I'm back from a car seat maker's test laboratory. They need a three-station head restraint and seat back strength tester, with a height retention gantry and a control desk, for tests to FMVSS 202a, ECE R17 and GB 11550. We expect to build six a year. It is a premium product: repeatable results count for more than price.

Each station turns a back pan of the standard manikin's shape about the seat's H-point with up to 1,200 N m. At the same time it pushes a 165 mm spherical head form into the restraint with up to 2 kN. The push must be square to a torso line leaning back as far as 30°, on restraints up to 800 mm up that line, and must follow them 200 mm past it. The gantry presses a half cylinder, 165 mm across and 152 mm long, down on any of the three restraints with 1 kN. Their tops lie 750 to 1,250 mm above the bed, and the gantry needs 1.5 m of travel along it.

H-points lie 300 to 600 mm above the bed and need 250 mm of fore-aft setting. The outer seats stand 400 to 650 mm either side of the middle one. The customer's fixtures take M12 T-bolts in 14 mm DIN 650 slots at 152.4 mm pitch. Three seats with fixtures weigh 6 kN.

Restraint movement is judged, so the machine itself may give no more than 1 mm at the pass or fail loads (530 N m and 890 N).

The room is heated and dry. The machine has 5 by 3 m of floor with its doors shut, and 3.8 m of height. The floor carries 5 t and may not be drilled. Supply is 230 V single phase, 5 kW at most. They want emergency stops at the desk and on both long sides.

Our shop builds special machines in small numbers. Dies and moulds won't pay, and a few fitters do all the assembly.

The designer's answer:

**Keeping 18 kN out of the floor**

I start with the forces. A moment of 1,200 N m, taken 295 mm above the H-point, is about 4 kN on the pan. With 2 kN on the head, each station pushes its seat away with 6 kN, and three stations make 18 kN. The floor may not be drilled, so this force has to close inside the machine.

Separate bed and station frames would need floor anchors, so I make one welded frame of 100 x 100 x 8 mm steel box. The seats face the stations across a slotted bed. The bed is pushed forward and the stations rearward, so the frame between them works in shear. Four diagonal plates, 20 mm thick, take that shear in tension, and keels tie the stations' cross tubes to the bed's legs. The frame stands on six M16 jack bolts.

The bed is sixteen 25 mm planks at 152.4 mm pitch, rebated on their undersides so that neighbours form the T-slots. Each slot has a floor and an entry pocket. Planing slots into one 2.4 m plate would need a machine far larger than the planks do.

**Bringing a pivot to the H-point**

Each station is a tower on fore-aft rails, with a lift arm on its face. The outer two also shift sideways, and the centre one is fixed in that direction. At the brief's limits, with the H-point 600 mm over the bed and the head force 800 mm up a torso line leaning 30°, the tower's overturning moment is 2 × 2.11 + 4 × 1.61 = 10.7 kN m. Its carriages are 290 mm apart, so each of the two in a row carries 10.7 / 0.29 / 2 = 18 kN. I choose long size 25 carriages, rated at 32.7 kN. The lift's size 20 carriages see about 8.5 kN against 17.8 kN.

The fore-aft screw must hold 6 kN. A 25 x 5 ball screw needs 6,000 × 0.005 / (2π × 0.9) = 5.3 N m. The 180 W motor gives 1.2 N m, or 18 N m through 15:1 before losses. The support bearing takes 13 kN of thrust. The lifts use the same screw with a 400 W servo and 30:1. If a lift's ball nut lost its balls, the arm would fall, so a steel safety nut is screwed under the nut's bracket. Shims set it clear of the thread, and it catches the arm.

For the pan I consider a gearbox on the pivot, but 1,200 N m of gearbox would sit among the seat's bolsters. A 6 kN servo cylinder, pushing a lever from the column behind, leaves a pivot less than 80 mm thick there. Its lever arm falls from 295 mm with the pan upright to 206 mm at 70°, which still gives 6 × 0.206 = 1.24 kN m.

The pans are double-curved. Milling a wide one would start from a billet of about 60 kg, so they are sand-cast in A356 from two wooden patterns, then polished. The centre pan is narrow because the outer stations can close to 358 mm, where two wide pans would touch.

**Pushing square to a leaning line**

A head column that swings about the H-point would stay square by itself. It would also put another 2 × 0.8 = 1.6 kN m through that slim pivot. I fix the column to the lift arm instead, and let the controller combine head height with ram tilt.

The column is a 20 mm plate standing edge-on to the push. With the slot down its middle, it sees about 1.87 kN m / 191,000 mm³ = 10 MPa at 30° of lean. The ram runs about 100 mm beside it, so the column also twists, and that counts towards the machine's give.

The tilt cylinder's 2 kN acts on at least 159 mm, which gives 318 N m. The push, 45 mm above the axle, takes 90 N m. I estimate another 130 N m for the ram unit's weight.

The height motor hangs on a bridge from the head carriage. Driving down at its 4 kN peak, with 1.46 kN of side thrust from the teeth, it bends the bridge with 4 × 55 = 220 N m and twists it with 4 × 38 + 1.46 × 142 = 359 N m. A 12 mm plate would see about 310 MPa and yield at 235 MPa. The bridge is therefore 20 mm thick, and sees about 120 MPa.

The ram needs 950 mm of reach. A single stroke that long would leave its 25 mm guide rods overhanging 953 mm. I split it into 600 mm powered and 350 mm set by hand in 70 mm steps, which brings the overhang to 603 mm. Bending falls to a quarter, since (603/953)³ = 0.25. The price is a manual step before each set-up.

**One press for three restraints**

Three presses would triple the cost of a device that is used on one seat at a time. I use one form, clamped by hand along a crossbeam, on a gantry of T-slot profile. The profile's slots hold the fixings and guide the plastic shoes, so long parts need little beyond sawing.

The gantry is 2.2 m wide on shoes 424 mm apart. If one side were driven and the other dragged with 0.5 kN, the shoes would be pressed sideways with 0.5 × 2.2 / 0.424 = 2.6 kN and could bind. One motor therefore turns a cross shaft, two corner gearboxes, two upright shafts and a pinion on each side. A second cross shaft turns two screw jacks at 600 rpm. Its 14 mm bar is carried in three bushes between motor and far jack. Without them the 1.66 m span would whirl at about 620 rpm, right at running speed.

The jack screws rise with the crossbeam. Screws that turn in place would save height, but would run down beside the seats and need lower bearings.

**Making, wiring and service**

Most steel plate parts are laser-cut and welded. Rail seats are milled after welding, because the weld heat would spoil them. Tooling stays at two casting patterns and simple drilling jigs. Rails, ball screws, cylinders, gearboxes, jacks, load cells and controls are bought.

Twenty-two motors have eleven twin drives in enclosures along the near side, under the bed's edge. The motors' ratings add up to 7.3 kW, so the controller keeps the total under 5 kW. Each station's loom is six motor cables round a bus cable. It runs through a steel conduit and hangs in a loop to the tower, and the head's cables go on over a two-link tube arm. Four amplifiers beside the seven load cells keep the measuring leads short.

The frame is welded, machined, painted and levelled first. Sleds, towers, arms, pans, columns and rams follow, then gantry, enclosures and desk. Each lift drive is built on its own plate and screwed in through the tower's side. The tower's rear cover gives access to it.

**The brief, line by line**

- Pan moment: met, 1.24 kN m at the worst angle.
- Pan shape: missed at the centre, where the pan is 204 mm wide and the outer ones 368 mm. At the brief's 400 mm two wide pans would clear by 32 mm, so a wide centre pan, with the inner shift stops moved to suit, must be drawn unless the buyer agrees to the narrow one.
- Head push: the drive gives 2 kN. With both loads at full height, about two M6 rail screws share each 18 kN carriage pull, so the full load is to be proof-tested. Class 8.8 stands 580 × 20.1 = 11,700 N; tightened to 70% of that, it would hold 8,200 N, and the rail would lift at 9 kN. All M6 x 25 screws are therefore class 12.9, which stands 970 × 20.1 = 19,500 N and holds 13,600 N.
- Reach past the torso line: met, 258 mm at 30° and 800 mm up.
- Retention force: met, whatever the heights of the neighbouring tops. The crossbeam drive is rated at 2.5 kN. The form's underside covers 675 to 1,385 mm above the bed, and the gantry travels 1.72 m. With the form alone, a neighbouring restraint may stand no more than about 175 mm higher, or the crossbeam meets it first. A low restraint beside a taller one can need 1,250 − 750 − 175 = 325 mm more. A removable extension of 50 mm aluminium bar therefore screws on above the form. With its lock nuts it is 366 mm long, which leaves 41 mm for the restraint to sink. It comes in two parts, because the whole of it keeps the form under 1,385 − 366 = 1,019 mm; above that, one part is enough. The parts stand on the bed until they are needed. Under 1 kN the extension shortens by 1,000 × 366 / (1,963 × 70,000) = 0.003 mm; how far it leans under a side force is to be tested.
- Seat positions: met, with H-points 242 to 676 mm high, 284 mm of fore-aft travel and outer stations at 358 to 742 mm.
- Slots and 6 kN of seats: met. Spread over five planks, that is 1.2 kN each. In the middle of a 554 mm span it bends a plank with 1,200 × 554 / 4 / 13,400 = 12 MPa, against 235 MPa. The T-bolts' pull in a test depends on the fixtures, and is to be worked out from their drawings.
- Repeatable results: not shown; repeated pushes on a stiff dummy seat are to be compared.
- Give of 1 mm: to be tested. I estimate 0.6 mm at the pass or fail loads.
- Space: met, about 4.3 x 2.6 m, and 3.43 m high with the crossbeam up.
- Floor load: to be weighed. My first estimate is 3.7 t, but a tally of the pieces comes nearer 4.1 t, or 4.7 t with the seats, against 5 t.
- Supply: met in a test, when six motors take 2.9 kW and the console and 24 V supply about 0.8 kW. At other times it rests on the controller's limit.
- Stops: met at the desk and on both long sides. On the near side, the one that rides on the gantry can be well away from the stations, so a fixed one stands beside them, on a post that also carries the conduits.
- Standards: the forms have the prescribed sizes; approval is to be tested.
- Price: not costed.

Some weak spots remain. Only keys and the motor's brake keep a lift's screw from turning back under the arm. Each lift needs a 24 V spring-applied brake with an encoder on the free end of its screw, which grips at standstill and whenever the screw outruns its motor. This need is missed. The brake's torque is to be worked out, and so is the room for it, because the arm's bus cable passes 34 mm from the screw's axis. Side shift, head height and gantry travel have absolute encoders and fixed stops, but no end switches. The load cells have no sense wires. Only the controller keeps the gantry's form clear of the heads. With the extension on, lifting the form isn't enough, so the operator enters the extension at the desk, and the controller then also stops the gantry short of them. This hazard stays open: an interlock that relies on neither the controller nor that entry has to be designed before release.

To the buyer: the model that follows still lacks the lift brakes and the gantry's interlock. We can't release it until they are worked out and built in.

design.py (build123d, millimetres) builds the pieces and their assembly, and ends with product, the parts list, where each made piece names the folder of its shop programs. Part 1 of 6:

FILE: design.py
"""Three-station head restraint and seat back strength tester, with a height retention gantry.

x runs from the front edge of the bed to the stations, y across the bed, z up from the floor.
"""

import math
from contextlib import contextmanager
from types import SimpleNamespace

from build123d import *


X, Y, Z = Vector(1, 0, 0), Vector(0, 1, 0), Vector(0, 0, 1)
PITCH = {3: 0.5, 4: 0.7, 5: 0.8, 6: 1, 8: 1.25, 10: 1.5, 12: 1.75, 16: 2, 19: 1, 20: 1, 22: 1.5, 24: 2, 25: 1.5, 50: 1.5}
CLEAR = {3: 3.4, 4: 4.5, 5: 5.5, 6: 6.6, 8: 9, 10: 11, 12: 13.5, 16: 17.5}


def grid(us, vs):
    return [(u, v) for u in us for v in vs]


def pair(half, middle=0):
    return middle - half, middle + half


def ring(diameter, angles):
    return [(diameter / 2 * math.cos(math.radians(a)), diameter / 2 * math.sin(math.radians(a))) for a in angles]


# Base frame and bed
BOX, BOX_WALL, BOX_R = 100, 8, 12
FRAME_Y = 830  # middle of the side members
FRAME_SIDE = FRAME_Y + BOX / 2
LOW_X, LOW_Z = (60, 3150), 100
LOW_TOP = LOW_Z + BOX / 2
BEAM_X, BEAM_Z = (40, 2400), 597
INNER_BEAM_Y = 277  # two more beams carry the bed under the seats
LEG_X = (160, 1240, 2340)
LEG_L = BEAM_Z - LOW_Z - BOX
KEEL_Y, BRACE_T, BRACE_HEEL = (INNER_BEAM_Y, 553), 20, 43  # keels and diagonal braces tie the stations to the bed
FOOT_X, FOOT_Z, FOOT_T, FOOT_BOLT_Y = (125, 2520, 3045), 6, 16, 75
FOOT_W, FOOT_Y = 175, (-55, 105)
PLANK_PITCH, PLANKS, BED_SLOT = 152.4, 16, 14
TEE_W, TEE_H, ENTRY_Y, ENTRY_L, FLOOR_W, FLOOR_T = 24, 10, 1030, 30, 40, 4  # T-slots DIN 650 for M12, each with a floor and a way in for nuts and bolts
PLANK_T, PLANK_L, BED_CORNER_R = 25, 2220, 20
BEARER_W, BEARER_H, BEARER_L, BEARER_WALL, BEARER_R = 100, 40, 2120, 3, 6
BED_Z = BEAM_Z + BOX / 2 + BEARER_H + PLANK_T
PLANK_X = [(k + 0.5) * PLANK_PITCH for k in range(PLANKS)]
WIREWAY_X, WIREWAY_W, WIREWAY_D, WIREWAY_WALL, WIREWAY_Z = 250, 80, 120, 4, (24, 640)
POST_BOX, POST_WALL, POST_R, CONDUIT_POST_X, CONDUIT_POST_Z = 80, 5, 8, (2600, 3110), (60, 645)  # the front post also carries the near side's fixed stop button
CONDUIT_D, CONDUIT_WALL, CONDUIT_R, CONDUIT_Y, CONDUIT_SLOPE = 42.4, 2.6, 68, -1070, 51
CONDUITS = {"Upper": (560, 3228, 200, 600), "Middle": (483, 3274, 170, 635), "Lower": (406, 3320, 156, 655)}  # height, x of the riser, riser, slope
CONDUIT_END_Y = {"Upper": -550, "Middle": -110, "Lower": 440}  # each ends behind the middle of its station's travel
CONDUIT_HOLE, CONDUIT_TIE_Y, LOOM_BORE = 42.7, -565, 33
BASE_STOP_X, BASE_STOP_OUT, BASE_STOP_T = 2340, 200, 10  # a third stop button stands out from the far side, by the stations

# Enclosures
CASE_W, CASE_H, CASE_D, SHEET, BEND_R = 610, 510, 221, 2, 2
DOOR_D, DOOR_GAP, SEAM_GAP = 20, 2, 0.1
SEAL_W, SEAL_T, SEAL_LIP = 8, 3, 4  # foam between case and door
CASE_X, CASE_Z = (617, 1293, 1969), 332
CASE_HOLES = grid(pair(250), pair(232))
DUCT_V, DUCT_Z, DUCT_D, BACK_PORT, CASE_PORT_D = (-170, -20), 170, 75, (-238, -100), 50  # a duct for supplies, one for motor cables, and a port in the back
FAN_AT, FAN_SIZE, FAN_T, FAN_BOLTS, VENT_D, VENT_PITCH, VENT_V = (150, 90), 120, 25, grid(pair(52.5), pair(52.5)), 10, 14, (176, 190)
EARTH_AT, FRAME_EARTH_X = (-275, 200), 1800  # earth screw and fan: across and forward in the bottom wall
GLAND_AT, GLAND_D = (-238, -30), 25  # the mains lead comes in at the back
HINGE_D, HINGE_L, HINGE_Z = 10, 30, pair(170)
LOCK_X, ISOLATOR_AT, DOOR_SCREWS = 265, (258, 112), grid(pair(235), pair(205))
BACKPLATE_T, BACKPLATE_GAP = 5, 10
PANEL_Z = SHEET + BACKPLATE_GAP + BACKPLATE_T
DRIVE_AT = [(u, 95) for u in range(-200, 201, 80)]
CONTROLLER_AT = (0, -130)
UNITS = {"Twin drive": (66, 190, 160), "Motion controller": (200, 140, 60), "Power supply": (70, 160, 120), "Mains filter": (60, 160, 70),
         "Circuit breaker": (54, 120, 75), "Control breaker": (36, 120, 75), "Leakage breaker": (54, 120, 75), "Drive breaker": (36, 120, 75), "Contactor": (55, 120, 95),
         "Safety relay": (45, 130, 115), "Terminal block": (150, 90, 50), "Supply terminal": (45, 90, 50), "Fuse block": (70, 120, 75)}
MAINS = [("Circuit breaker", 195, 110), ("Control breaker", 140, 110), ("Leakage breaker", 85, 110), ("Mains filter", 18, 110), ("Contactor", -50, 110), ("Contactor", -115, 110),
         ("Drive breaker", -170, 110), ("Drive breaker", -215, 110),
         ("Power supply", 205, -110), ("Safety relay", 135, -110), ("Fuse block", 65, -110), ("Terminal block", -55, -110), ("Supply terminal", -165, -110)]

# Bridge amplifiers, each in a shielding case beside its load cells
BOARD_W, BOARD_H, BOARD_T, BOARD_HOLES, BOARD_GAP = 90, 70, 1.6, grid(pair(40), pair(30)), 10
AMPLIFIER_W, AMPLIFIER_H, AMPLIFIER_WALL, AMPLIFIER_FLOOR, LID_BOLTS = 90, 36, 3, 8, grid(pair(53), pair(38))
BOARD_PLUGS, GLAND_Z, GLAND_OUT = [(-16, 1), (16, 1), (0, -1)], 26, 14  # x and edge: two load cells, then supply and outputs

# Profile rails lie against the shoulders of seats that are milled after welding; carriages and screw supports bear on milled faces too
RAIL_20 = SimpleNamespace(w=20, h=17.5, waist=14.6, m=5, hole=6, sink=(9.5, 8.5), screw="5x16", tapped=10,
                          block_l=77.5, body_l=50.5, block_w=44, block_h=30, gap=4.6, holes=grid(pair(18), pair(16)), deep=6)
RAIL_25 = SimpleNamespace(w=23, h=22, waist=16.6, m=6, hole=7, sink=(11, 9), screw="6x25", tapped=15,
                          block_l=104.6, body_l=78.6, block_w=48, block_h=40, gap=5.5, holes=grid(pair(25), pair(17.5)), deep=8)
RAILS = {"Shift": (RAIL_25, 640), "Fore-aft": (RAIL_25, 700), "Upright": (RAIL_20, 860), "Advance": (RAIL_20, 820)}
RAIL_PITCH, SEAT, SEAT_PLAY, FACED_T = 60, 2, 2, 18  # FACED_T: what the mill leaves of a 20 plate

# Ball screw drives, 25 x 5, x from the driven block. Side shift runs in pillow blocks; lift and fore-aft, which bear the test loads, in BK20 and BF20 supports
SCREW_D, SCREW_LEAD, SCREW_H, JOURNAL_D, SHAFT_D = 25, 5, 34, 20, 14
SHORT_SPAN, LONG_SPAN = 680, 1700
PILLOW_BOLTS, PILLOW_FOOT, PILLOW_RING, PILLOW_SHIM = grid([0], pair(47.5)), 14.3, (-22, 13), 0.7
THRUST_BOLTS, THRUST_L, THRUST_RING, STEADY_END_BOLTS, STEADY_END_L, STEADY_END_RING, SUPPORT_SEAT = grid(pair(9.5), pair(35)), 35, (-19, 26), grid([0], pair(35)), 26, pair(6), 41.5
NUT_D, NUT_HOLES = 40, ring(51, (45, 135, 225, 315))
NUT_BRACKET_W, NUT_BRACKET_T, NUT_BRACKET_H, NUT_BRACKET_LOW, NUT_BRACKET_BOLTS = 75, 50, 46, 25, grid(pair(29), pair(12))
DOWEL_D, DOWEL_L, DOWEL_PLAY = 10, 35, 0.02  # takes the nut's thrust from bracket to plate
YOKE_W, YOKE_H, YOKE_NOTCH, YOKE_BOLTS = 120, 25, (66, 8), grid([0], pair(46.5))  # steel end stops that the nut bracket meets
KEY_W, KEY_L, KEY_DEEP, KEY_OUT, KEYWAY_OUT = 5, 25, 3, 2, 2.3  # DIN 6885 keys of all 14 shafts
ANGLE_X, ANGLE_T, ANGLE_BOLTS = -72, 6, grid([-34], pair(26))
WORM_HALF, WORM_L, WORM_OFFSET, WORM_HOLES, SLEEVE_D, SLEEVE_OUT = 32, 63, 30, ring(50, (0, 45, 135, 180)), 24, 14

# Stations
STATION_PITCH, SHIFT_RANGE, REACH_RANGE, LIFT_RANGE, HEIGHT_RANGE = 686, (-328, 56), (-5, 279), (-232, 202), (-40, 495)
SHIFT_RAIL_X, SHIFT_RAIL_Y, SHIFT_BLOCKS, SHIFT_SCREW_X = (2600, 3050), 550, pair(55), (2740, 2950)
RAIL_BAR_HALF, RAIL_BAR_W, RAIL_BAR_H, RAIL_BAR_SEAT, SPACER_HALF, SPACER_LAND, SPACER_BOLTS = 870, 40, 55, 52, 100, 105, grid(pair(20), [0])
PAD_T, PAD_X, PAD_Y, STOP_PAD = 12, (2665, 3025), (-90, 75), (pair(65), (-17, 53))
SLED_X, SLED_HALF, SLED_T, SLED_LANE = (2490, 3280), 150, 20, 90
SLED_Z = LOW_TOP + RAIL_BAR_SEAT + RAIL_25.block_h
RISER_W, RISER_H, RAIL_Y = 40, 40, 112
REACH_RAIL_X, REACH_BLOCKS, REACH_SCREW_X, REACH_NUT_X = 2850, (2565, 2855), 3200, 2700
REACH_SENSORS, REACH_SENSOR_OUT = grid(pair(33), [YOKE_BOLTS[1][1]]), 42  # two switches look down on the stops' screws, 5 before the ends of travel
TOWER_X, TOWER_Z = 2510, SLED_Z + SLED_T + RISER_H - SEAT + RAIL_25.block_h
TOWER_HALF, TOWER_D, TOWER_H, TOWER_KNEE, TOWER_TOP, PLATE_20, PLATE_15, PLATE_12 = 164, 385, 1290, 1005, 93, 20, 15, 12
TOWER_WINDOW, TOWER_WINDOW_Z, BLADE_SLOT_Z = 78, 850, 460
LIFT_RAIL_Z, LIFT_SCREW_X, LIFT_SCREW_Z = 860, 110, 350  # from the tower's front face and underside
LIFT_STOP_AT, LIFT_STOP_Z, LIFT_STOP_W = (-38, 144), 418, 30  # the bolt that the arm comes down on
DRIVE_PLATE_X, DRIVE_PLATE_HALF, DRIVE_PLATE_BOLTS = (-80, 700), 62, grid((55, 340, 645), pair(48))  # the lift drive is built on a plate of its own
COVER_BOLTS = grid(pair(TOWER_HALF - PLATE_12 / 2), (70, 500, 920))
COVER_PORTS, COVER_PORT_D, LOOM_PORT_D = [(0, 620), (60, 300)], 25, 40  # for the loom and the fore-aft motor's cable
SENSOR_D, SENSOR_PITCH, SENSOR_L = 12, 1, 65  # inductive switches M12 x 1 to IEC 60947-5-2
SENSOR_Y, SENSOR_Z, SENSOR_OUT, SENSOR_TAB = -40, (413, 827), 23, 45  # a tab on the lift plate covers the lower switch, and leaves the upper, 10 before the stops
SCALE_Y, SCALE_Z, SCALE_L, SCALE_W, SCALE_T, SCALE_BOLTS = -153, 960, 600, 20, 2, pair(290)
HIP_X, HIP_Z = 1804, 1186  # the H-point; the arm, lever and pan are measured from it
LIFT_FACE = TOWER_X + SEAT - RAIL_20.block_h - HIP_X
ARM_HALF, ARM_REAR, ARM_TOP, ARM_LOW, ARM_KNEE = 150, LIFT_FACE - PLATE_20, 224, -166, 213
LIFT_BLOCKS, LIFT_NUT_Z, BLADE_BOLTS, ALIGN_HOLE = (-131, 189), -120, range(-14, 95, 27), 12  # wide holes let the lift screw and its nut be lined up with the rails
RIB_Y, BULKHEAD_X, DECK_TOP = 45, 296, 84
HUB_D, HUB_Y, COLLAR_HALF, COLLAR_BORE = 70, (32, 165), 31, 30.04
BEARING_D, BEARING_OD, BEARING_W, PIVOT_D = 25, 52, 15, 30  # 6205
TIGHT, BUSH_OVER, JOURNAL_OVER = 0.03, 0.04, 0.01  # press fits: a seat under its ball bush or dowel, a plain bush over its bore, a journal over its ring
BEARING_SEAT, BEARING_FLOAT = 52.01, 0.3  # H7: the outer rings slide, and have end float
MAGNET_D, MAGNET_L, HOLDER_D, HOLDER_L, GLUE_GAP = 6, 3, 18, 8, 0.1  # brass keeps the encoder's magnet clear of the steel shaft
DISC_D, DISC_T, DISC_SPIGOT, DISC_HOLES, ENCODER_BOLTS = 78, 8, 32, ring(17, range(0, 360, 60)), pair(30.5)
PIN_AT, LEVER_GAP, LEVER_FRONT, LEVER_PIN_L = (76, 295), 11, -57, 60
EYE_W, EYE_L, THIN_NUT_H = 21, 64, 8  # rod end M16 to ISO 12240-4, series K, with a lock nut
PAN_BOLTS, PAN_WALL, BOSS_FILLET = grid(pair(45), (130, 400)), 10, 3
PAN_SPINE = list(zip(range(40, 561, 40), (-104, -104, -104, -104, -104, -104, -104, -104, -103, -100, -93, -81, -61, -30)))  # height, front
PAN_SAG, PAN_REACH, PAN_FULL, PAN_DRAFT, WIDE_PAN_LEAD = 105, 200, 2.6, 0.025, 14
WIDE_PAN = [(0, 54), (110, 59), (158, 88), (168, 150), (166, 230), (177, 330), (184, 420), (173, 495), (132, 539), (0, 548)]
NARROW_PAN = (102, 68, 552)  # half width, bottom, top
TRUNNION_X, CHEEK_Y, CYLINDER_HALF = 604, 41, 40
PIN_D, PIN_BUSH_D, SIDE_PLAY = 16, 18, 0.5  # of the trunnions
COLUMN_X, COLUMN_Z = 2250, HIP_Z + DECK_TOP
COLUMN_HALF, COLUMN_Y, COLUMN_H, COLUMN_SLOT, COLUMN_SLOT_Z = 120, -92, 1125, 34, (170, 1000)
COLUMN_RIB_X, COLUMN_RIB_W, COLUMN_BOLTS = (-70, 95), 60, grid((-90, 80), (-45, 100))
HEAD_RAIL_X, HEAD_RAIL_Z, HEAD_BLOCKS = 85, 685, (-209, -64)
CARRIAGE_T, CARRIAGE_FACED_Z, CARRIAGE_SINK, CARRIAGE_BORE = 18, 60, 8, 92  # milled to 15 where blocks and bearing lie
RACK_X, RACK_Z, RACK_L, RACK_BOLTS = -110, 810, 620, range(-280, 281, 140)
WIRE_SENSOR_Z, WIRE_SENSOR_BOLTS, WIRE_POST_Z, WIRE_POST_D, WIRE_POST_L = 1052, pair(22), -230, 25, 55
STOP_BAR_L, STOP_BAR_W, STOP_BAR_T, STOP_BAR_BOLTS = 80, 20, 10, grid(pair(28), [0])  # two bars across the column's slot stop the wire post
# Height and tilt set the ram square to the leaning torso line. With slide and ram out, the head form reaches past that line by 295 at 30 degrees
# and 181 at 35 degrees, 735 up it, and by 258 at 30 degrees, 800 up it; a restraint may give 102.
HEAD_Z = 1900  # the ram's axis; carriage and carrier are measured from it
CARRIAGE_Y = COLUMN_Y - SEAT + RAIL_20.block_h
PINION_AT, PINION_R, MOTOR_PLATE_Y, HEIGHT_MOTOR_HOLES, BRIDGE_Z = (-146, -16), 20, -140, grid(pair(21), pair(21)), 116
OUTPUT_D, OUTPUT_KEY = 20, (6, 28, 2.5)  # the height gearhead's shaft and its DIN 6885 key: width, length, height over the shaft
TILT_RING_D, TILT_RING_OD, TILT_RING_W, TILT_RACE_D = 55, 120, 15, 85  # the carrier tilts on a preloaded crossed roller bearing behind the carriage
INNER_BOLTS, OUTER_BOLTS = (ring(d, [45 * (k + 0.5) for k in range(8)]) for d in (65, 105))
AXLE_Z, AXLE_D, AXLE_PILOT, AXLE_SPIGOT, AXLE_PLAY, BOLT_SINK = -45, 76, 14, (40, 5), 0.02, 5.5
POST_D, CARRIER_HALF = 30, 35
SPINE_X, SPINE_HALF, SPINE_Z, ADVANCE, ADVANCE_STEP = (-82, 775), 30, (-80, -50), 350, 70  # the ram lies on a slide that is set by hand
ADVANCE_RAIL_X, ADVANCE_BLOCKS, END_STOP_T, END_STOP_BOLTS = 340, (-30, 330), 8, grid(pair(8), [-60])
PLUNGER_AT, PLUNGER_M, PLUNGER_PIN, PLUNGER_THREAD, PLUNGER_TRAVEL = (0, -65), 24, 16, 19, 16
RAM_BLOCK_X, RAM_BLOCK_L, RAM_BLOCK_HALF, RAM_BLOCK_TOP, RAM_BLOCK_BOLTS = (-82, 109), 66, 33, 128, grid((14, 52), pair(20))  # two blocks, by their front faces
RAM_D, RAM_TUBE_D, RAM_REAR, RAM_FLANGE_T, RAM_BOLTS = 30, 56, 780, 16, grid(pair(25), pair(25))
GUIDE_D, GUIDE_Z, GUIDE_L = 25, (55, 100), 860
BALL_BUSH_D, BALL_BUSH_L = 40, 59  # LM25UU, two to a rod
LUG_BOLTS, GAUGE_BOLTS, SPINE_SINK = grid([705], pair(20)), grid((-55, 25), [100]), 9
YOKE_X, CELL_D, CELL_L, CELL_STUD, HEAD_D, HEAD_BACK = -85, 70, 36, 28, 165, 35  # head form to FMVSS 202a
TILT_PIN, TILT_TRUNNION = (40, -210), (350, -210)
BRIDGE_TOP = SPINE_Z[0] - RAIL_20.block_h
TILT_BRIDGE, TILT_BRIDGE_BOLTS = ((SPINE_X[0], SPINE_X[1] - ADVANCE), (BRIDGE_TOP - 30, BRIDGE_TOP)), grid((-65, 10, 60, 180, 290, 380), [BRIDGE_TOP - 15])
GAUGE_X, GAUGE_Z, GAUGE_HOLES, GAUGE_SENSOR_X = -790, (90, 150), range(-760, -219, 45), (-400, -220)
ARM_PLANE, ARM_FOOT, ARM_KINK, ARM_ELBOW, ARM_HAND = -137, (2960, 1380), (3140, 1690), (2891, 2752), (195, 150)
ARM_TUBE_D, ARM_TUBE_WALL, ARM_BEND_R, SWIVEL_SEAT, SWIVEL_L = 32, 3, 130, 100, 150

# T-slot profiles on a 38 grid, slot 8
MODULE, SLOT_W, SLOT_LIP, SLOT_DEEP, CORE_D = 38, 8.2, 4, 12.2, 6.8

# Gantry; its pieces are measured from the middle of the posts
GANTRY_X, POST_Y, POST_Z, TOP_Z = 325, 1105, (800, 2510), 2586
POST_OUT, POST_IN = POST_Y + MODULE, POST_Y - MODULE
TRACK_X, TRACK_Y, TRACK_PLANKS = (30, 2370), 1100, (0, 4, 8, 11, 14)
TRACK_TOP = BED_Z + MODULE
TRACK_RACK_X, TRACK_RACK_L, TRACK_RACK_BOLTS, TRACK_STOP_X = 1170, 2000, range(-950, 951, 475), (58, 2300)
BUFFER_D, BUFFER_L = 20, 12  # the other three ends of the tracks have a stop sleeve
TRACK_STOP_L, TRACK_STOP_H, TRACK_STOP_SLOPE, TRACK_STOP_BOLT = 70, 45, 25, 45
FOOT_PLATE_HALF, FOOT_PLATE_Z, FOOT_PLATE_T, POST_BOLT_Z = 262, (668, 772, 1198), 10, (860, 1015, 1170)
SHOE_X, SHOE_L, SHOE_T, SHOE_PLAY, SHOE_BOLTS = 212, 100, 30, 0.3, grid(pair(35), (690, 772))
SHOE_WEB = POST_OUT - TRACK_Y - MODULE - SHOE_PLAY
SHOE_TONGUE_Z, SHOE_TONGUE_H = POST_OUT - TRACK_Y - MODULE / 2, 6  # runs in the track's outer slot and keeps the pinion in mesh
GUSSET_T, GUSSET_BOLTS = 6, grid((19, 57, 95, 133), (-19, -57)) + grid((19, 57), (-95, -133))
JACK_Y, JACK_PLATE_Y, JACK_PLATE_X, JACK_BOLTS, JACK_HOLD = 1016, (950, 1143), (-38, 132), grid([0], pair(36)) + grid([28], pair(30)), grid(pair(19), (964, 1124))
SHAFT_Z, JACK_SHAFT_X, TRAVEL_SHAFT_X, UPRIGHT_X, UPRIGHT_Y, TRAVEL_PINION_R = 2650, -WORM_OFFSET, 105, 70, 1109, 18
JACK_SHAFT_L, TRAVEL_SHAFT_L, UPRIGHT_Z = 2110, 2290, (752, 2706)
CORNER_RATIO, CORNER_BOLTS, STEADY_Z, STEADY_BOLTS = 5, grid([118], pair(20, UPRIGHT_Y)), 815, pair(16)
JACK_WORM_HALF, CORNER_INPUT_HALF, CORNER_OUTPUT_HALF, CORNER_OUTPUT_Z, HUB_COLLAR, PINION_L, SET_SCREW_IN = 28, 32, 42.5, 43, 22, 34, 6  # hollow shafts and hubs
SUPPORT_Y, MOUNT_Y, SUPPORT_X, SUPPORT_H, MOUNT_H, SUPPORT_FOOT = (-173, 374, 895), -693, (-66, 140), 80, 100, 50
CROSSBEAM_Z, CROSSBEAM_HALF, BEAM_SHOE_T, CROSSBEAM_RANGE = 2200, 1045, 21.7, (-560, 150)
TONGUE_W, TONGUE_L, TONGUE_H = SLOT_W - 2 * SHOE_PLAY, 90, 6.2
SLIDER_L, SLIDER_W, SLIDER_H, SLIDER_NECK, SLIDER_PLAY = 160, 12, 10, 8, 0.3
JACK_SCREW_D, JACK_LEAD, JACK_RATIO, JACK_SCREW_L, JACK_FOOT_BOLTS = 20, 4, 5, 1004, grid(pair(19), [0])
FORM_Y, FORM_D, FORM_L, FORM_WALL = -190, 165, 152, 6  # retention form to FMVSS 202a
FORM_PLATE_HALF, FORM_PLATE_T, SLIDER_BOLTS, FORM_CLAMP_Y = 100, 20, pair(60), 80
FORM_CHEEK, FORM_CHEEK_BOLTS = (pair(75), (0, 52)), grid(pair(35), [FORM_PLATE_T / 2])
FORM_BACK_T, CLAMP_PAD_D, CLAMP_PAD_T = 16, 24, 4
EXTENSION_D, EXTENSION_L, EXTENSION_STUD, EXTENSION_AT = 50, 175, 25, (35, -1000)  # two parts lower the form beside a taller restraint
STOP_BOX_Z, LIMIT_Z, DRAW_WIRE_Y, HOSE_BRACKET_Y, CLIP_Z, CLIP_EYE = 1446, (2330, 2030), 10, 110, (2476, 2155), (-11, 0, 6)
HOSE_HOLE, HOSE_HOLE_D = (0, -120, 38), 20
CASE_L, LIMIT_L, DRAW_WIRE_L, CELL_SPACER = 120, 110, 160, 14
LIMIT_HEAD, FLAG_BOLT_Y = 26, (1003, 1028)
CASE_EARS = [(-CASE_L / 2 - 12, -MODULE / 2), (CASE_L / 2 + 12, MODULE / 2)]  # of stop and junction boxes
TOWER_JUNCTION, ARM_JUNCTION, HEAD_JUNCTION, GANTRY_JUNCTION_Y, JUNCTION_H = (-60, 620), (0, 55), (190, -35), 620, 40
COLUMN_AMPLIFIER_Z, BEAM_AMPLIFIER_Y = 110, 270
PENDANT_AT = (1055, -810)

# Console; its pieces are measured from the middle of its frame
CONSOLE_AT, CONSOLE_W, CONSOLE_D, CONSOLE_Z = (-425, -878), 560, 795, (128, 1000)
CONSOLE_FRONT_RAISE, DESK_T, DESK_OVER, PANEL_T = 14, 20, (30, 18), 8
RACK_W = 482  # EIA-310 19 inch rack
COMPUTER_Z, BLANK_Z, SHELF_Z, SHELF_D = (222, 399), (401, 789), (791, 922), 380
SHELF_GUSSET_X, CONSOLE_BOX_X, MODE_BOX_Y, MODE_BOX_H = 207, 110, -130, 45

CORES = [-MODULE / 2, MODULE / 2]
BEAM_SHOE_BOLTS, SHOE_SLEEVE_D, SHOE_SLEEVE_L = grid(CORES, pair(1.5 * MODULE)), 12, 10
holes = []  # what the drill and the tap do on the piece that is being built


# ---------------------------------------------------------------- features

def frame(origin, x, z):
    return Location(Plane(origin=origin, x_dir=x, z_dir=z))


def slab(x, y, z, mode=Mode.ADD):
    """A box between two limits on each axis."""
    with Locations([tuple(sum(limits) / 2 for limits in (x, y, z))]):
        Box(*(abs(high - low) for low, high in (x, y, z)), mode=mode)


def barrel(d, at, way, length, mode=Mode.ADD):
    """A cylinder that starts at a point and runs along a direction."""
    with Locations(Plane(origin=at, z_dir=way)):
        Cylinder(d / 2, length, align=(Align.CENTER, Align.CENTER, Align.MIN), mode=mode)


def outline(corners, radius=0, plane=Plane.XY):
    with BuildSketch(plane) as sketch:
        with BuildLine():
            Polyline(*corners, close=True)
        make_face()
        if radius:
            fillet(sketch.vertices(), radius)
    return sketch.sketch


def plate(corners, t, radius=0, z=0):
    extrude(outline(corners, radius, Plane.XY.offset(z)), amount=t, dir=Z)


def oblong(u, v):
    return [(u[0], v[0]), (u[1], v[0]), (u[1], v[1]), (u[0], v[1])]


def turned(profile):
    """Revolves (radius, z) corners about z."""
    revolve(outline(profile, plane=Plane.XZ), Axis.Z)


def on(pattern, z):
    return [(u, v, z) for u, v in pattern]


def drill(d, spots, depth, way=-Z, kind="drill", blind=False, pitch=None):
    """Holes from spots on a face; kind: drill, ream, tap, hold, port (milled), sink (a counterbore) or seat (bored to a shoulder)."""
    cutters, pitch = [], pitch or PITCH.get(d)
    for spot in spots:
        start = Plane(origin=spot, z_dir=way)
        cutters.append(Solid.make_cylinder(d / 2, depth, start))
        if blind:
            cutters.append(Solid.make_cylinder((d - pitch) / 2, depth + 2 * pitch, start))
        holes.append(dict(kind=kind, d=d, pitch=pitch, at=tuple(spot), way=tuple(way), depth=depth, blind=blind))
    add(cutters, mode=Mode.SUBTRACT)


def tap(d, spots, depth, way=-Z, blind=False, pitch=None):
    drill(d, spots, depth, way, "tap", blind, pitch)


def hold_down(spots, depth):
    """Holes for the screws that hold a plate while its seats are milled."""
    drill(CLEAR[6], spots, depth, kind="hold")


def thread(d, at, way, length, pitch=None):
    """A threaded stud."""
    barrel(d, at, way, length)
    holes.append(dict(kind="stud", d=d, pitch=pitch or PITCH[d], at=tuple(at), way=tuple(way), depth=length))


def slot(plane, ends, width, depth):
    """A slot with round ends, along a plane's x and into the material behind it."""
    with BuildSketch(plane) as sketch:
        with Locations((middle(ends), 0)):
            SlotOverall(span(ends), width)
    extrude(sketch.sketch, amount=-depth, mode=Mode.SUBTRACT)


def keyed_bore(ends):
    """A hub's bore along z, with its keyway toward +x; near its upper end one set screw bears on the key and one on the shaft."""
    drill(SHAFT_D, [(0, 0, ends[0])], span(ends), Z)
    slab((0, SHAFT_D / 2 + KEYWAY_OUT), pair(KEY_W / 2), ends, Mode.SUBTRACT)
    for way in (X, Y):
        tap(6, [way * 14 + Z * (ends[1] - SET_SCREW_IN)], 9, -way)


def box_section(w, h, wall, radius):
    with BuildSketch(Plane.YZ) as section:
        RectangleRounded(w, h, radius)
        RectangleRounded(w - 2 * wall, h - 2 * wall, radius - wall, mode=Mode.SUBTRACT)
    return section.sketch


def slot_outline(across, high):
    """Corners of a T-slot profile of so many modules."""
    groove = [(SLOT_W / 2, 0), (SLOT_W / 2, SLOT_LIP), (9, SLOT_LIP), (9, 7), (4.5, SLOT_DEEP)]
    groove = [(-u, v) for u, v in groove] + groove[::-1]
    corners = []
    for side, (count, deep) in enumerate([(across, high), (high, across)] * 2):
        half, out = count * MODULE / 2, deep * MODULE / 2
        edge = [(1.5 - half, -out), *((MODULE * (k + 0.5) - half + u, v - out) for k in range(count) for u, v in groove), (half - 1.5, -out)]
        for _ in range(side):
            edge = [(-v, u) for u, v in edge]
        corners += edge
    return corners


def slot_voids(across, high):
    """Corners of the hollows between the cores of a T-slot profile."""
    voids = []
    for k in range(high - 1):
        side = [(15, 7), (10.5, 7), (5, 12)] if across == 1 else [(34, 7), (29.5, 7), (24, 12), (12, 12)]
        ends = [side + ([] if across == 1 else [(12, 24), (7, 29.5), (7, 34)] if last else [(12, 17.5)]) for last in (k == high - 2, k == 0)]
        half = [(u, -v) for u, v in ends[1][::-1]] + ends[0]
        voids.append([(u, v + MODULE * (k + 1 - high / 2)) for u, v in half + [(-u, v) for u, v in half[::-1]]])
    return voids


def slot_cores(across, high):
    return grid(*([MODULE * (k + 0.5 - n / 2) for k in range(n)] for n in (across, high)))


def slot_section(across, high):
    with BuildSketch() as section:
        Polygon(*slot_outline(across, high), align=None)
        for void in slot_voids(across, high):
            Polygon(*void, align=None, mode=Mode.SUBTRACT)
        with Locations(*slot_cores(across, high)):
            Circle(CORE_D / 2, mode=Mode.SUBTRACT)
    return section.sketch


def flange(length, half, rise, turn):
    """One bent-up edge of a sheet whose outside lies half from its middle."""
    out = SHEET + BEND_R
    with BuildSketch(Plane.XZ.rotated((0, 0, turn))) as section:
        with Locations((half - out, out)):
            Circle(out)
            Circle(BEND_R, mode=Mode.SUBTRACT)
            Rectangle(out, out, align=(Align.MIN, Align.MAX), mode=Mode.INTERSECT)
        with Locations((half, out)):
            Rectangle(SHEET, rise - out, align=(Align.MAX, Align.MIN))
    extrude(section.sketch, amount=length / 2, both=True)


def tray(w, h, rise):
    """Its walls meet edge to edge, and the corners are seam-welded; the beads are not drawn."""
    out = SHEET + BEND_R
    slab(pair(w / 2 - out), pair(h / 2 - out), (0, SHEET))
    for turn in (0, 180):
        flange(h - 2 * out, w / 2, rise, turn)
        flange(w - 2 * out, h / 2, rise, turn + 90)
    for s in (-1, 1):
        slab(pair(SHEET / 2, s * (w - SHEET) / 2), pair(h / 2 - SHEET - SEAM_GAP), (out, rise))
        slab(pair(w / 2 - SHEET - SEAM_GAP), pair(SHEET / 2, s * (h - SHEET) / 2), (out, rise))


def bent_tube(corners, d, wall, radius):
    with BuildLine() as path:
        FilletPolyline(*corners, radius=radius)
    with BuildSketch(Plane(origin=corners[0], z_dir=Vector(corners[1]) - Vector(corners[0]))) as section:
        Circle(d / 2)
        Circle(d / 2 - wall, mode=Mode.SUBTRACT)
    sweep(section.sketch, path.line)


def span(limits):
    return limits[1] - limits[0]


def middle(limits):
    return (limits[0] + limits[1]) / 2


def rail_holes(kind):
    count = math.ceil(RAILS[kind][1] / RAIL_PITCH)
    return [(k - (count - 1) / 2) * RAIL_PITCH for k in range(count)]


def block_holes(size, along, across):
    """Screw holes over carriages: (along the rails, across them)."""
    return [(a + u, b + v) for a, b in grid(along, across) for u, v in size.holes]


def upright_seats(across, centre, top):
    """Seats of two upright rails, open at a plate's top: (along the rails, across them); each rail lies against its seat's first wall."""
    return [((centre - RAILS["Upright"][1] / 2 - RAIL_20.w, top + RAIL_20.w), (x - RAIL_20.w / 2, x + RAIL_20.w / 2 + SEAT_PLAY)) for x in pair(across)]


def seat_upright_rails(across, centre, top):
    """In the face z = 0 of a plate whose height is y."""
    for along, walls in upright_seats(across, centre, top):
        slot(Plane(origin=(middle(walls), 0, 0), x_dir=Y, z_dir=-Z), along, span(walls), SEAT)
    tap(RAIL_20.m, [(x, centre + u, SEAT) for x in pair(across) for u in rail_holes("Upright")], RAIL_20.tapped, Z, blind=True)


def swap(pattern):
    return [(v, u) for u, v in pattern]


def shifted(pattern, by):
    return [(u + by[0], v + by[1]) for u, v in pattern]


# ---------------------------------------------------------------- base frame and bed

def case_bolt_x():
    return [x + u for x in CASE_X for u in sorted({u for u, _ in CASE_HOLES})]


def make_low_rail():
    with BuildPart() as rail:
        extrude(box_section(BOX, BOX, BOX_WALL, BOX_R), amount=span(LOW_X))
        tap(8, [(x - LOW_X[0], -BOX / 2, CASE_Z + CASE_HOLES[0][1] - LOW_Z) for x in case_bolt_x()], BOX_WALL, Y)
        drill(12, [(x + v - LOW_X[0], FRAME_Y - LONG_SPAN / 2, BOX / 2) for x in SHIFT_SCREW_X for _, v in PILLOW_BOLTS], BOX)  # under the pillow blocks' screws
        tap(6, [(FRAME_EARTH_X - LOW_X[0], 0, BOX / 2)], BOX_WALL)
    return rail.part


def make_bed_beam():
    with BuildPart() as beam:
        extrude(box_section(BOX, BOX, BOX_WALL, BOX_R), amount=span(BEAM_X))
        tap(8, [(x - BEAM_X[0], -BOX / 2, CASE_Z + CASE_HOLES[1][1] - BEAM_Z) for x in case_bolt_x()], BOX_WALL, Y)
    return beam.part


def vented_box(length, size=BOX, wall=BOX_WALL, radius=BOX_R):
    with BuildPart() as tube:
        extrude(box_section(size, size, wall, radius), amount=length)
        drill(6, [(length / 2, 0, -size / 2)], wall, Z)  # vent for welding
    return tube.part


def make_inner_beam():
    return vented_box(span(BEAM_X))


def make_leg():
    return vented_box(LEG_L)


def make_cross_tube():
    return vented_box(2 * FRAME_Y - BOX)


def make_keel():
    return vented_box(LEG_X[2] - LEG_X[1] - BOX)


def make_front_keel_link():
    return vented_box(SHIFT_RAIL_X[0] - LEG_X[2] - BOX)


def make_rear_keel_link():
    return vented_box(span(SHIFT_RAIL_X) - BOX)


def make_inner_leg():
    return vented_box(LEG_L - BOX)


def make_frame_brace():
    """From the top of a middle leg to the foot of a rear one."""
    bay = LEG_X[2] - LEG_X[1] - BOX
    toe = round(BRACE_HEEL * bay / LEG_L)
    with BuildPart() as brace:
        plate([(0, LEG_L), (0, LEG_L - BRACE_HEEL), (bay - toe, 0), (bay, 0), (bay, BRACE_HEEL), (toe, LEG_L)], BRACE_T)
    return brace.part


def make_stop_outrigger():
    return vented_box(BASE_STOP_OUT, POST_BOX, POST_WALL, POST_R)


def make_stop_box_plate():
    with BuildPart() as mount:
        plate(oblong(pair(CASE_L / 2 + 25), pair(POST_BOX / 2 + 5)), BASE_STOP_T, 5)
        tap(8, on(CASE_EARS, BASE_STOP_T), BASE_STOP_T)
    return mount.part


def make_foot_stub():
    return vented_box(LOW_Z - BOX / 2 - FOOT_Z - FOOT_T, POST_BOX, POST_WALL, POST_R)


def make_outrigger():
    return vented_box(-CONDUIT_Y - POST_BOX / 2 - FRAME_SIDE, POST_BOX, POST_WALL, POST_R)


def make_levelling_plate():
    with BuildPart() as foot:
        plate(oblong(pair(FOOT_W / 2), FOOT_Y), FOOT_T, 4)
        tap(16, [(0, FOOT_BOLT_Y, FOOT_T)], FOOT_T)
    return foot.part


def make_plank_bearer():
    with BuildPart() as bearer:
        extrude(box_section(BEARER_W, BEARER_H, BEARER_WALL, BEARER_R), amount=BEARER_L / 2, both=True)
    return bearer.part


PLANK_HALF, TEE_HALF = (PLANK_PITCH - BED_SLOT) / 2, (PLANK_PITCH - TEE_W) / 2


def plank(edges):
    """edges: the long sides that make half a T-slot."""
    with BuildPart() as board:
        slab(pair(PLANK_L / 2), pair(PLANK_HALF), (0, PLANK_T))
        if 1 not in edges:
            fillet(board.edges().filter_by(Axis.Z).group_by(Axis.Y)[-1], BED_CORNER_R)
        for s in edges:
            slab(pair(PLANK_L / 2), (s * TEE_HALF, s * PLANK_HALF), (0, TEE_H), Mode.SUBTRACT)
            slab(pair(ENTRY_L / 2, ENTRY_Y), (s * TEE_HALF, s * PLANK_HALF), (0, PLANK_T), Mode.SUBTRACT)
        drill(CLEAR[8], on(grid(pair(TRACK_Y - MODULE / 2), [0]), PLANK_T), PLANK_T)
    return board.part


def make_bed_plank():
    return plank((-1, 1))


def make_front_plank():
    return plank((-1,))


def make_slot_floor():
    with BuildPart() as strip:
        slab(pair(PLANK_L / 2), pair(FLOOR_W / 2), (0, FLOOR_T))
    return strip.part


def make_wireway():
    with BuildPart() as wireway:
        extrude(box_section(WIREWAY_D, WIREWAY_W, WIREWAY_WALL, BEARER_R), amount=span(WIREWAY_Z))
    return wireway.part


def make_conduit_post():
    with BuildPart() as post:
        extrude(box_section(POST_BOX, POST_BOX, POST_WALL, POST_R), amount=span(CONDUIT_POST_Z))
        drill(CONDUIT_HOLE, [(z - CONDUIT_POST_Z[0], 0, POST_BOX / 2) for z, *_ in CONDUITS.values()], POST_BOX)
    return post.part


def cap(size, radius):
    with BuildPart() as lid:
        plate(oblong(pair(size / 2 - 1), pair(size / 2 - 1)), 6, radius - 1)
    return lid.part


def make_post_cap():
    return cap(POST_BOX, POST_R)


def make_tube_cap():
    return cap(BOX, BOX_R)


def conduit_corners(name):
    """From the mains enclosure rearward, up, and inward to its station."""
    _, x, riser, slope = CONDUITS[name]
    run, (inward, up) = x - CASE_X[2] - CASE_W / 2 - 0.5, ring(2 * slope, [CONDUIT_SLOPE])[0]
    return [(0, 0, 0), (run, 0, 0), (run, 0, riser), (run, inward, riser + up), (run, CONDUIT_END_Y[name] - CONDUIT_Y, riser + up)]


def conduit(name):
    with BuildPart() as tube:
        bent_tube(conduit_corners(name), CONDUIT_D, CONDUIT_WALL, CONDUIT_R)
    return tube.part


def make_upper_conduit():
    return conduit("Upper")


def make_middle_conduit():
    return conduit("Middle")


def make_lower_conduit():
    return conduit("Lower")


def conduit_ends():
    return [(x, z + conduit_corners(name)[-1][2]) for name, (z, x, *_) in CONDUITS.items()]


def make_conduit_tie():
    ends = shifted(conduit_ends(), [-v for v in conduit_ends()[0]])
    with BuildPart() as tie:
        plate([(-34, -24), (-34, 34), (28, 34), *shifted([(36, 24), (36, -34), (-28, -34)], ends[2])], 6, 10)
        drill(CONDUIT_HOLE, on(ends, 6), 6)
    return tie.part


# ---------------------------------------------------------------- enclosures

def in_bottom(spots):
    return [(u, -CASE_H / 2, z) for u, z in spots]


def enclosure(ducts, back_port, mains):
    """ducts: the side walls that have them. Cases with drives breathe in at the bottom and out under the bed."""
    with BuildPart() as case:
        tray(CASE_W, CASE_H, CASE_D)
        drill(CLEAR[8], on(CASE_HOLES, SHEET), SHEET)
        drill(CLEAR[6], in_bottom([EARTH_AT]), SHEET, Y)
        for side in ducts:
            drill(DUCT_D, [(side * CASE_W / 2, v, DUCT_Z) for v in DUCT_V], SHEET, -side * X)
        if back_port:
            drill(CASE_PORT_D, on([BACK_PORT], SHEET), SHEET)
        if mains:
            drill(CONDUIT_D - 2 * CONDUIT_WALL, [(CASE_W / 2, z - CASE_Z, -CONDUIT_Y - FRAME_SIDE) for z, *_ in CONDUITS.values()], SHEET, -X)
            drill(GLAND_D + 0.5, on([GLAND_AT], SHEET), SHEET)
        else:
            inlet = [spot for spot in grid(*[range(-3 * VENT_PITCH, 3 * VENT_PITCH + 1, VENT_PITCH)] * 2) if math.hypot(*spot) < FAN_SIZE / 2 - VENT_D * 0.75]
            drill(VENT_D, in_bottom(shifted(inlet, FAN_AT)), SHEET, Y)
            drill(CLEAR[4], in_bottom(shifted(FAN_BOLTS, FAN_AT)), SHEET, Y)
            drill(VENT_D, on(grid(range(-12 * VENT_PITCH, 12 * VENT_PITCH + 1, VENT_PITCH), VENT_V), SHEET), SHEET)
    return case.part


def make_end_enclosure():
    return enclosure([1], back_port=False, mains=False)


def make_drive_enclosure():
    return enclosure([-1, 1], back_port=True, mains=False)


def make_mains_enclosure():
    return enclosure([-1], back_port=True, mains=True)


def door(isolator):
    """Seen from inside, so y points down."""
    with BuildPart() as leaf:
        tray(CASE_W, CASE_H, DOOR_D)
        drill(19.2, [(LOCK_X, 0, SHEET)], SHEET)
        drill(CLEAR[5], on(DOOR_SCREWS, SHEET), SHEET)
        if isolator:
            drill(22.3, [(ISOLATOR_AT[0], -ISOLATOR_AT[1], SHEET)], SHEET)
    return leaf.part


def make_drive_door():
    return door(False)


def make_mains_door():
    return door(True)


def make_lock_keeper():
    with BuildPart() as keeper:
        plate(oblong((0, 18), pair(25)), 3)
    return keeper.part


def unit_bolts(name, at):
    return grid([at[0]], pair(UNITS[name][1] / 2 - 8, at[1]))


def backplate(units, gland):
    with BuildPart() as sheet:
        plate(oblong(pair(270), pair(244)), BACKPLATE_T, 5)
        drill(CLEAR[8], on(CASE_HOLES, BACKPLATE_T), BACKPLATE_T)
        drill(CASE_PORT_D, on([BACK_PORT], BACKPLATE_T), BACKPLATE_T)
        tap(5, on([spot for name, *at in units for spot in unit_bolts(name, at)], BACKPLATE_T), BACKPLATE_T)
        if gland:
            drill(COVER_PORT_D, on([GLAND_AT], BACKPLATE_T), BACKPLATE_T)
    return sheet.part


def make_drive_backplate():
    return backplate([*(("Twin drive", *at) for at in DRIVE_AT), ("Motion controller", *CONTROLLER_AT)], gland=False)


def make_mains_backplate():
    return backplate(MAINS, gland=True)


def make_amplifier_board():
    with BuildPart() as board:
        plate(oblong(pair(BOARD_W / 2), pair(BOARD_H / 2)), BOARD_T)
        drill(3.2, on(BOARD_HOLES, BOARD_T), BOARD_T)
    return board.part


# ---------------------------------------------------------------- side shift and fore-aft slides

def make_rail_bar():
    with BuildPart() as bar:
        slab(pair(RAIL_BAR_HALF), pair(RAIL_BAR_W / 2), (0, RAIL_BAR_H))
        slab(pair(RAIL_BAR_HALF), (-RAIL_BAR_W / 2, RAIL_25.w / 2), (RAIL_BAR_SEAT, RAIL_BAR_H), Mode.SUBTRACT)
        slab(pair(SPACER_LAND), pair(RAIL_BAR_W / 2), (RAIL_BAR_SEAT, RAIL_BAR_H), Mode.SUBTRACT)
        tap(RAIL_25.m, [(y + u, 0, RAIL_BAR_SEAT) for y in pair(SHIFT_RAIL_Y) for u in rail_holes("Shift")], RAIL_25.tapped, blind=True)
        tap(10, on(SPACER_BOLTS, RAIL_BAR_SEAT), 19, blind=True)
    return bar.part


def drive_bolts(start, way):
    """Along and across its mounting face: the M8 screws of a short screw's two supports and its gearbox bracket."""
    return [(start + way * u, v) for u, v in THRUST_BOLTS + shifted(STEADY_END_BOLTS, (SHORT_SPAN, 0)) + ANGLE_BOLTS]


def yoke_places(nut, limits):
    """The middles of the two stops that end the travel of a nut bracket."""
    reach = (NUT_BRACKET_T + PLATE_20) / 2
    return nut + limits[0] - reach, nut + limits[1] + reach


def yoke_bolts(places):
    """Along and across the screw."""
    return [(u, v) for u in places for _, v in YOKE_BOLTS]


def nut_seat(at, bolts, t):
    """A nut bracket's screw holes and dowel hole in a plate."""
    drill(CLEAR[8], on(shifted(bolts, at), t), t)
    drill(DOWEL_D + DOWEL_PLAY, on([at], t), t, kind="ream")


def make_stop_yoke():
    (gap, floor), half = YOKE_NOTCH, YOKE_W / 2
    with BuildPart() as yoke:
        plate([(-half, 0), (half, 0), (half, YOKE_H), (gap / 2, YOKE_H), (gap / 2, floor), (-gap / 2, floor), (-gap / 2, YOKE_H), (-half, YOKE_H)], PLATE_20)
        drill(CLEAR[10], [(v, YOKE_H, PLATE_20 / 2) for _, v in YOKE_BOLTS], YOKE_H, -Y)
    return yoke.part


SHIFT_YOKES = yoke_places(STATION_PITCH, SHIFT_RANGE)


def make_stop_pad():
    with BuildPart() as pad:
        plate(oblong(*STOP_PAD), PAD_T, 5)
        tap(10, on(swap(YOKE_BOLTS), PAD_T), PAD_T)
    return pad.part


PAD_SEATS = [pair(SHIFT_SCREW_X[0] - PAD_X[0], x - middle(PAD_X)) for x in SHIFT_SCREW_X]


def make_bearing_pad():
    with BuildPart() as pad:
        plate(oblong(pair(span(PAD_X) / 2), PAD_Y), PLATE_15, 5)
        for x in PAD_SEATS:
            slab(x, PAD_Y, (PAD_T, PLATE_15), Mode.SUBTRACT)
        hold_down(on(grid(pair(15), pair(60)), PLATE_15), PLATE_15)
        for x in SHIFT_SCREW_X:
            for d, pattern in ((10, PILLOW_BOLTS + yoke_bolts([LONG_SPAN / 2 - SHIFT_YOKES[1]])), (8, ANGLE_BOLTS)):
                tap(d, [(x - middle(PAD_X) + v, -u, PAD_T) for u, v in pattern], PAD_T)
    return pad.part


def sled_holes():
    return swap(block_holes(RAIL_25, SHIFT_BLOCKS, [x - SLED_X[0] for x in SHIFT_RAIL_X]))


SLED_SEATS = [pair(half, x - SLED_X[0]) for half, places_x in ((30, SHIFT_RAIL_X), (40, SHIFT_SCREW_X)) for x in places_x]


def make_sled_plate():
    """z = 0 lies on the seats under it, for carriages and nut bracket."""
    with BuildPart() as sled:
        plate(oblong((0, span(SLED_X)), pair(SLED_HALF)), SLED_T + SEAT, 10, z=-SEAT)
        for x in SLED_SEATS:
            slab(x, pair(SLED_HALF), (-SEAT, 0), Mode.SUBTRACT)
        hold_down(on(grid((30, 355, 680), pair(SLED_HALF - 9)), SLED_T), SLED_T + SEAT)
        slab((0, span(SLED_X)), pair(SLED_LANE), (FACED_T, SLED_T), Mode.SUBTRACT)  # seat of the fore-aft drive
        drill(CLEAR[6], on(sled_holes(), FACED_T), FACED_T)
        for x in SHIFT_SCREW_X:
            nut_seat((x - SLED_X[0], 0), NUT_BRACKET_BOLTS, FACED_T)
        tap(8, on(drive_bolts(REACH_SCREW_X - SLED_X[0], -1), FACED_T), FACED_T + SEAT)
        tap(10, on(yoke_bolts(yoke_places(REACH_NUT_X - SLED_X[0], REACH_RANGE)), FACED_T), FACED_T + SEAT)
    return sled.part


def make_sled_spacer():  # fixes the centre station in y
    high = RAIL_25.block_h
    with BuildPart() as spacer:
        slab(pair(SPACER_HALF), pair(25), (0, high))
        drill(CLEAR[10], on(SPACER_BOLTS, high), high)
        drill(17, on(SPACER_BOLTS, high), 11, kind="sink")
        tap(6, on(block_holes(RAIL_25, SHIFT_BLOCKS, [0]), high), 10, blind=True)
    return spacer.part


def make_rail_riser():
    ends = pair(RAILS["Fore-aft"][1] / 2)
    with BuildPart() as riser:
        slab(ends, pair(RISER_W / 2), (0, RISER_H))
        slab(ends, (-RISER_W / 2, RAIL_25.w / 2), (RISER_H - SEAT, RISER_H), Mode.SUBTRACT)
        tap(RAIL_25.m, on(grid(rail_holes("Fore-aft"), [0]), RISER_H - SEAT), RAIL_25.tapped, blind=True)
    return riser.part

def make_nut_bracket():
    with BuildPart() as bracket:
        slab(pair(NUT_BRACKET_W / 2), (-NUT_BRACKET_LOW, NUT_BRACKET_H), (0, NUT_BRACKET_T))
        drill(NUT_D, [(0, 0, NUT_BRACKET_T)], NUT_BRACKET_T, kind="ream")
        tap(6, on(NUT_HOLES, NUT_BRACKET_T), 14, blind=True)
        tap(6, on(NUT_HOLES, 0), 14, Z, blind=True)  # for a lift's safety nut
        tap(8, [(u, NUT_BRACKET_H, NUT_BRACKET_T / 2 + v) for u, v in NUT_BRACKET_BOLTS], 20, -Y, blind=True)
        drill(DOWEL_D - TIGHT, [(0, NUT_BRACKET_H, NUT_BRACKET_T / 2)], NUT_BRACKET_H - NUT_D / 2 + 1, -Y, "ream")
    return bracket.part


def make_gearbox_bracket():  # angle 60 x 50 x 6 with its heel on the y axis
    with BuildPart() as bracket:
        extrude(outline([(0, 0), (50, 0), (50, ANGLE_T), (ANGLE_T, ANGLE_T), (ANGLE_T, 60), (0, 60)], plane=Plane.XZ), amount=38, both=True)
        drill(CLEAR[8], on(shifted(ANGLE_BOLTS, (-ANGLE_X, 0)), ANGLE_T), ANGLE_T)
        drill(CLEAR[6], [(0, u, SCREW_H + v) for u, v in WORM_HOLES], ANGLE_T, X)
        drill(SHAFT_D + 6, [(0, 0, SCREW_H)], ANGLE_T, X)
    return bracket.part


# ---------------------------------------------------------------- towers

def tower_holes():
    return block_holes(RAIL_25, [x - TOWER_X for x in REACH_BLOCKS], pair(RAIL_Y))


BASE_SEATS = [(-TOWER_HALF, -80), pair(NUT_BRACKET_W / 2 + 1.5), (80, TOWER_HALF)]


def make_tower_base():
    """z = 0 lies on the seats under it, for carriages and nut bracket."""
    nut = (REACH_NUT_X - TOWER_X, 0)
    with BuildPart() as base:
        plate(oblong((0, TOWER_D), pair(TOWER_HALF)), PLATE_20, z=-SEAT)
        for y in BASE_SEATS:
            slab((0, TOWER_D), y, (-SEAT, 0), Mode.SUBTRACT)
        hold_down(on(grid((60, 345), pair(60)), FACED_T), PLATE_20)
        drill(CLEAR[6], on(tower_holes(), FACED_T), FACED_T)
        nut_seat(nut, swap(NUT_BRACKET_BOLTS), FACED_T)
        tap(SENSOR_D, on(shifted(REACH_SENSORS, nut), FACED_T), PLATE_20, pitch=SENSOR_PITCH)
    return base.part


BLADE_Y = TOWER_HALF - PLATE_12 - FACED_T - SCREW_H - NUT_BRACKET_H


def make_tower_front():
    window = [(TOWER_WINDOW, TOWER_H), (TOWER_WINDOW, BLADE_SLOT_Z), (BLADE_Y - PLATE_20 - 6, BLADE_SLOT_Z), (BLADE_Y - PLATE_20 - 6, TOWER_WINDOW_Z),
              (-TOWER_WINDOW, TOWER_WINDOW_Z), (-TOWER_WINDOW, TOWER_H)]  # for the back cylinder and the nut blade
    with BuildPart() as front:
        plate([(-TOWER_HALF, TOWER_H), (-TOWER_HALF, FACED_T), (TOWER_HALF, FACED_T), (TOWER_HALF, TOWER_H), *window], PLATE_20)
        seat_upright_rails(RAIL_Y, LIFT_RAIL_Z, TOWER_H)
        tap(4, [(SCALE_Y, SCALE_Z + u, 0) for u in SCALE_BOLTS], 9, Z, blind=True)
        tap(SENSOR_D, on(grid([SENSOR_Y], SENSOR_Z), 0), PLATE_20, Z, pitch=SENSOR_PITCH)
        tap(8, on([(TOWER_JUNCTION[0] - v, TOWER_JUNCTION[1] + u) for u, v in CASE_EARS], PLATE_20), 12, blind=True)
    return front.part


def tower_side(drive):
    with BuildPart() as side:
        plate([(PLATE_20, FACED_T), (TOWER_D, FACED_T), (TOWER_D, TOWER_KNEE), (TOWER_TOP, TOWER_H), (PLATE_20, TOWER_H)], PLATE_12)
        tap(5, [(TOWER_D, z, PLATE_12 / 2) for z in sorted({z for _, z in COVER_BOLTS})], 11, -X, blind=True)
        if drive:
            drill(ALIGN_HOLE, on(shifted(swap(DRIVE_PLATE_BOLTS), (LIFT_SCREW_X, LIFT_SCREW_Z)), PLATE_12), PLATE_12)
    return side.part


def make_tower_side():
    return tower_side(False)


def make_tower_drive_side():
    return tower_side(True)


LIFT_NUT_AT = HIP_Z + LIFT_NUT_Z - TOWER_Z - LIFT_SCREW_Z


def make_lift_drive_plate():  # x runs up the screw from its thrust block
    with BuildPart() as mount:
        plate(oblong(DRIVE_PLATE_X, pair(DRIVE_PLATE_HALF)), FACED_T, 5)
        tap(8, on(drive_bolts(0, 1), FACED_T), FACED_T)
        tap(10, on(DRIVE_PLATE_BOLTS + yoke_bolts(yoke_places(LIFT_NUT_AT, LIFT_RANGE)), FACED_T), FACED_T)
    return mount.part
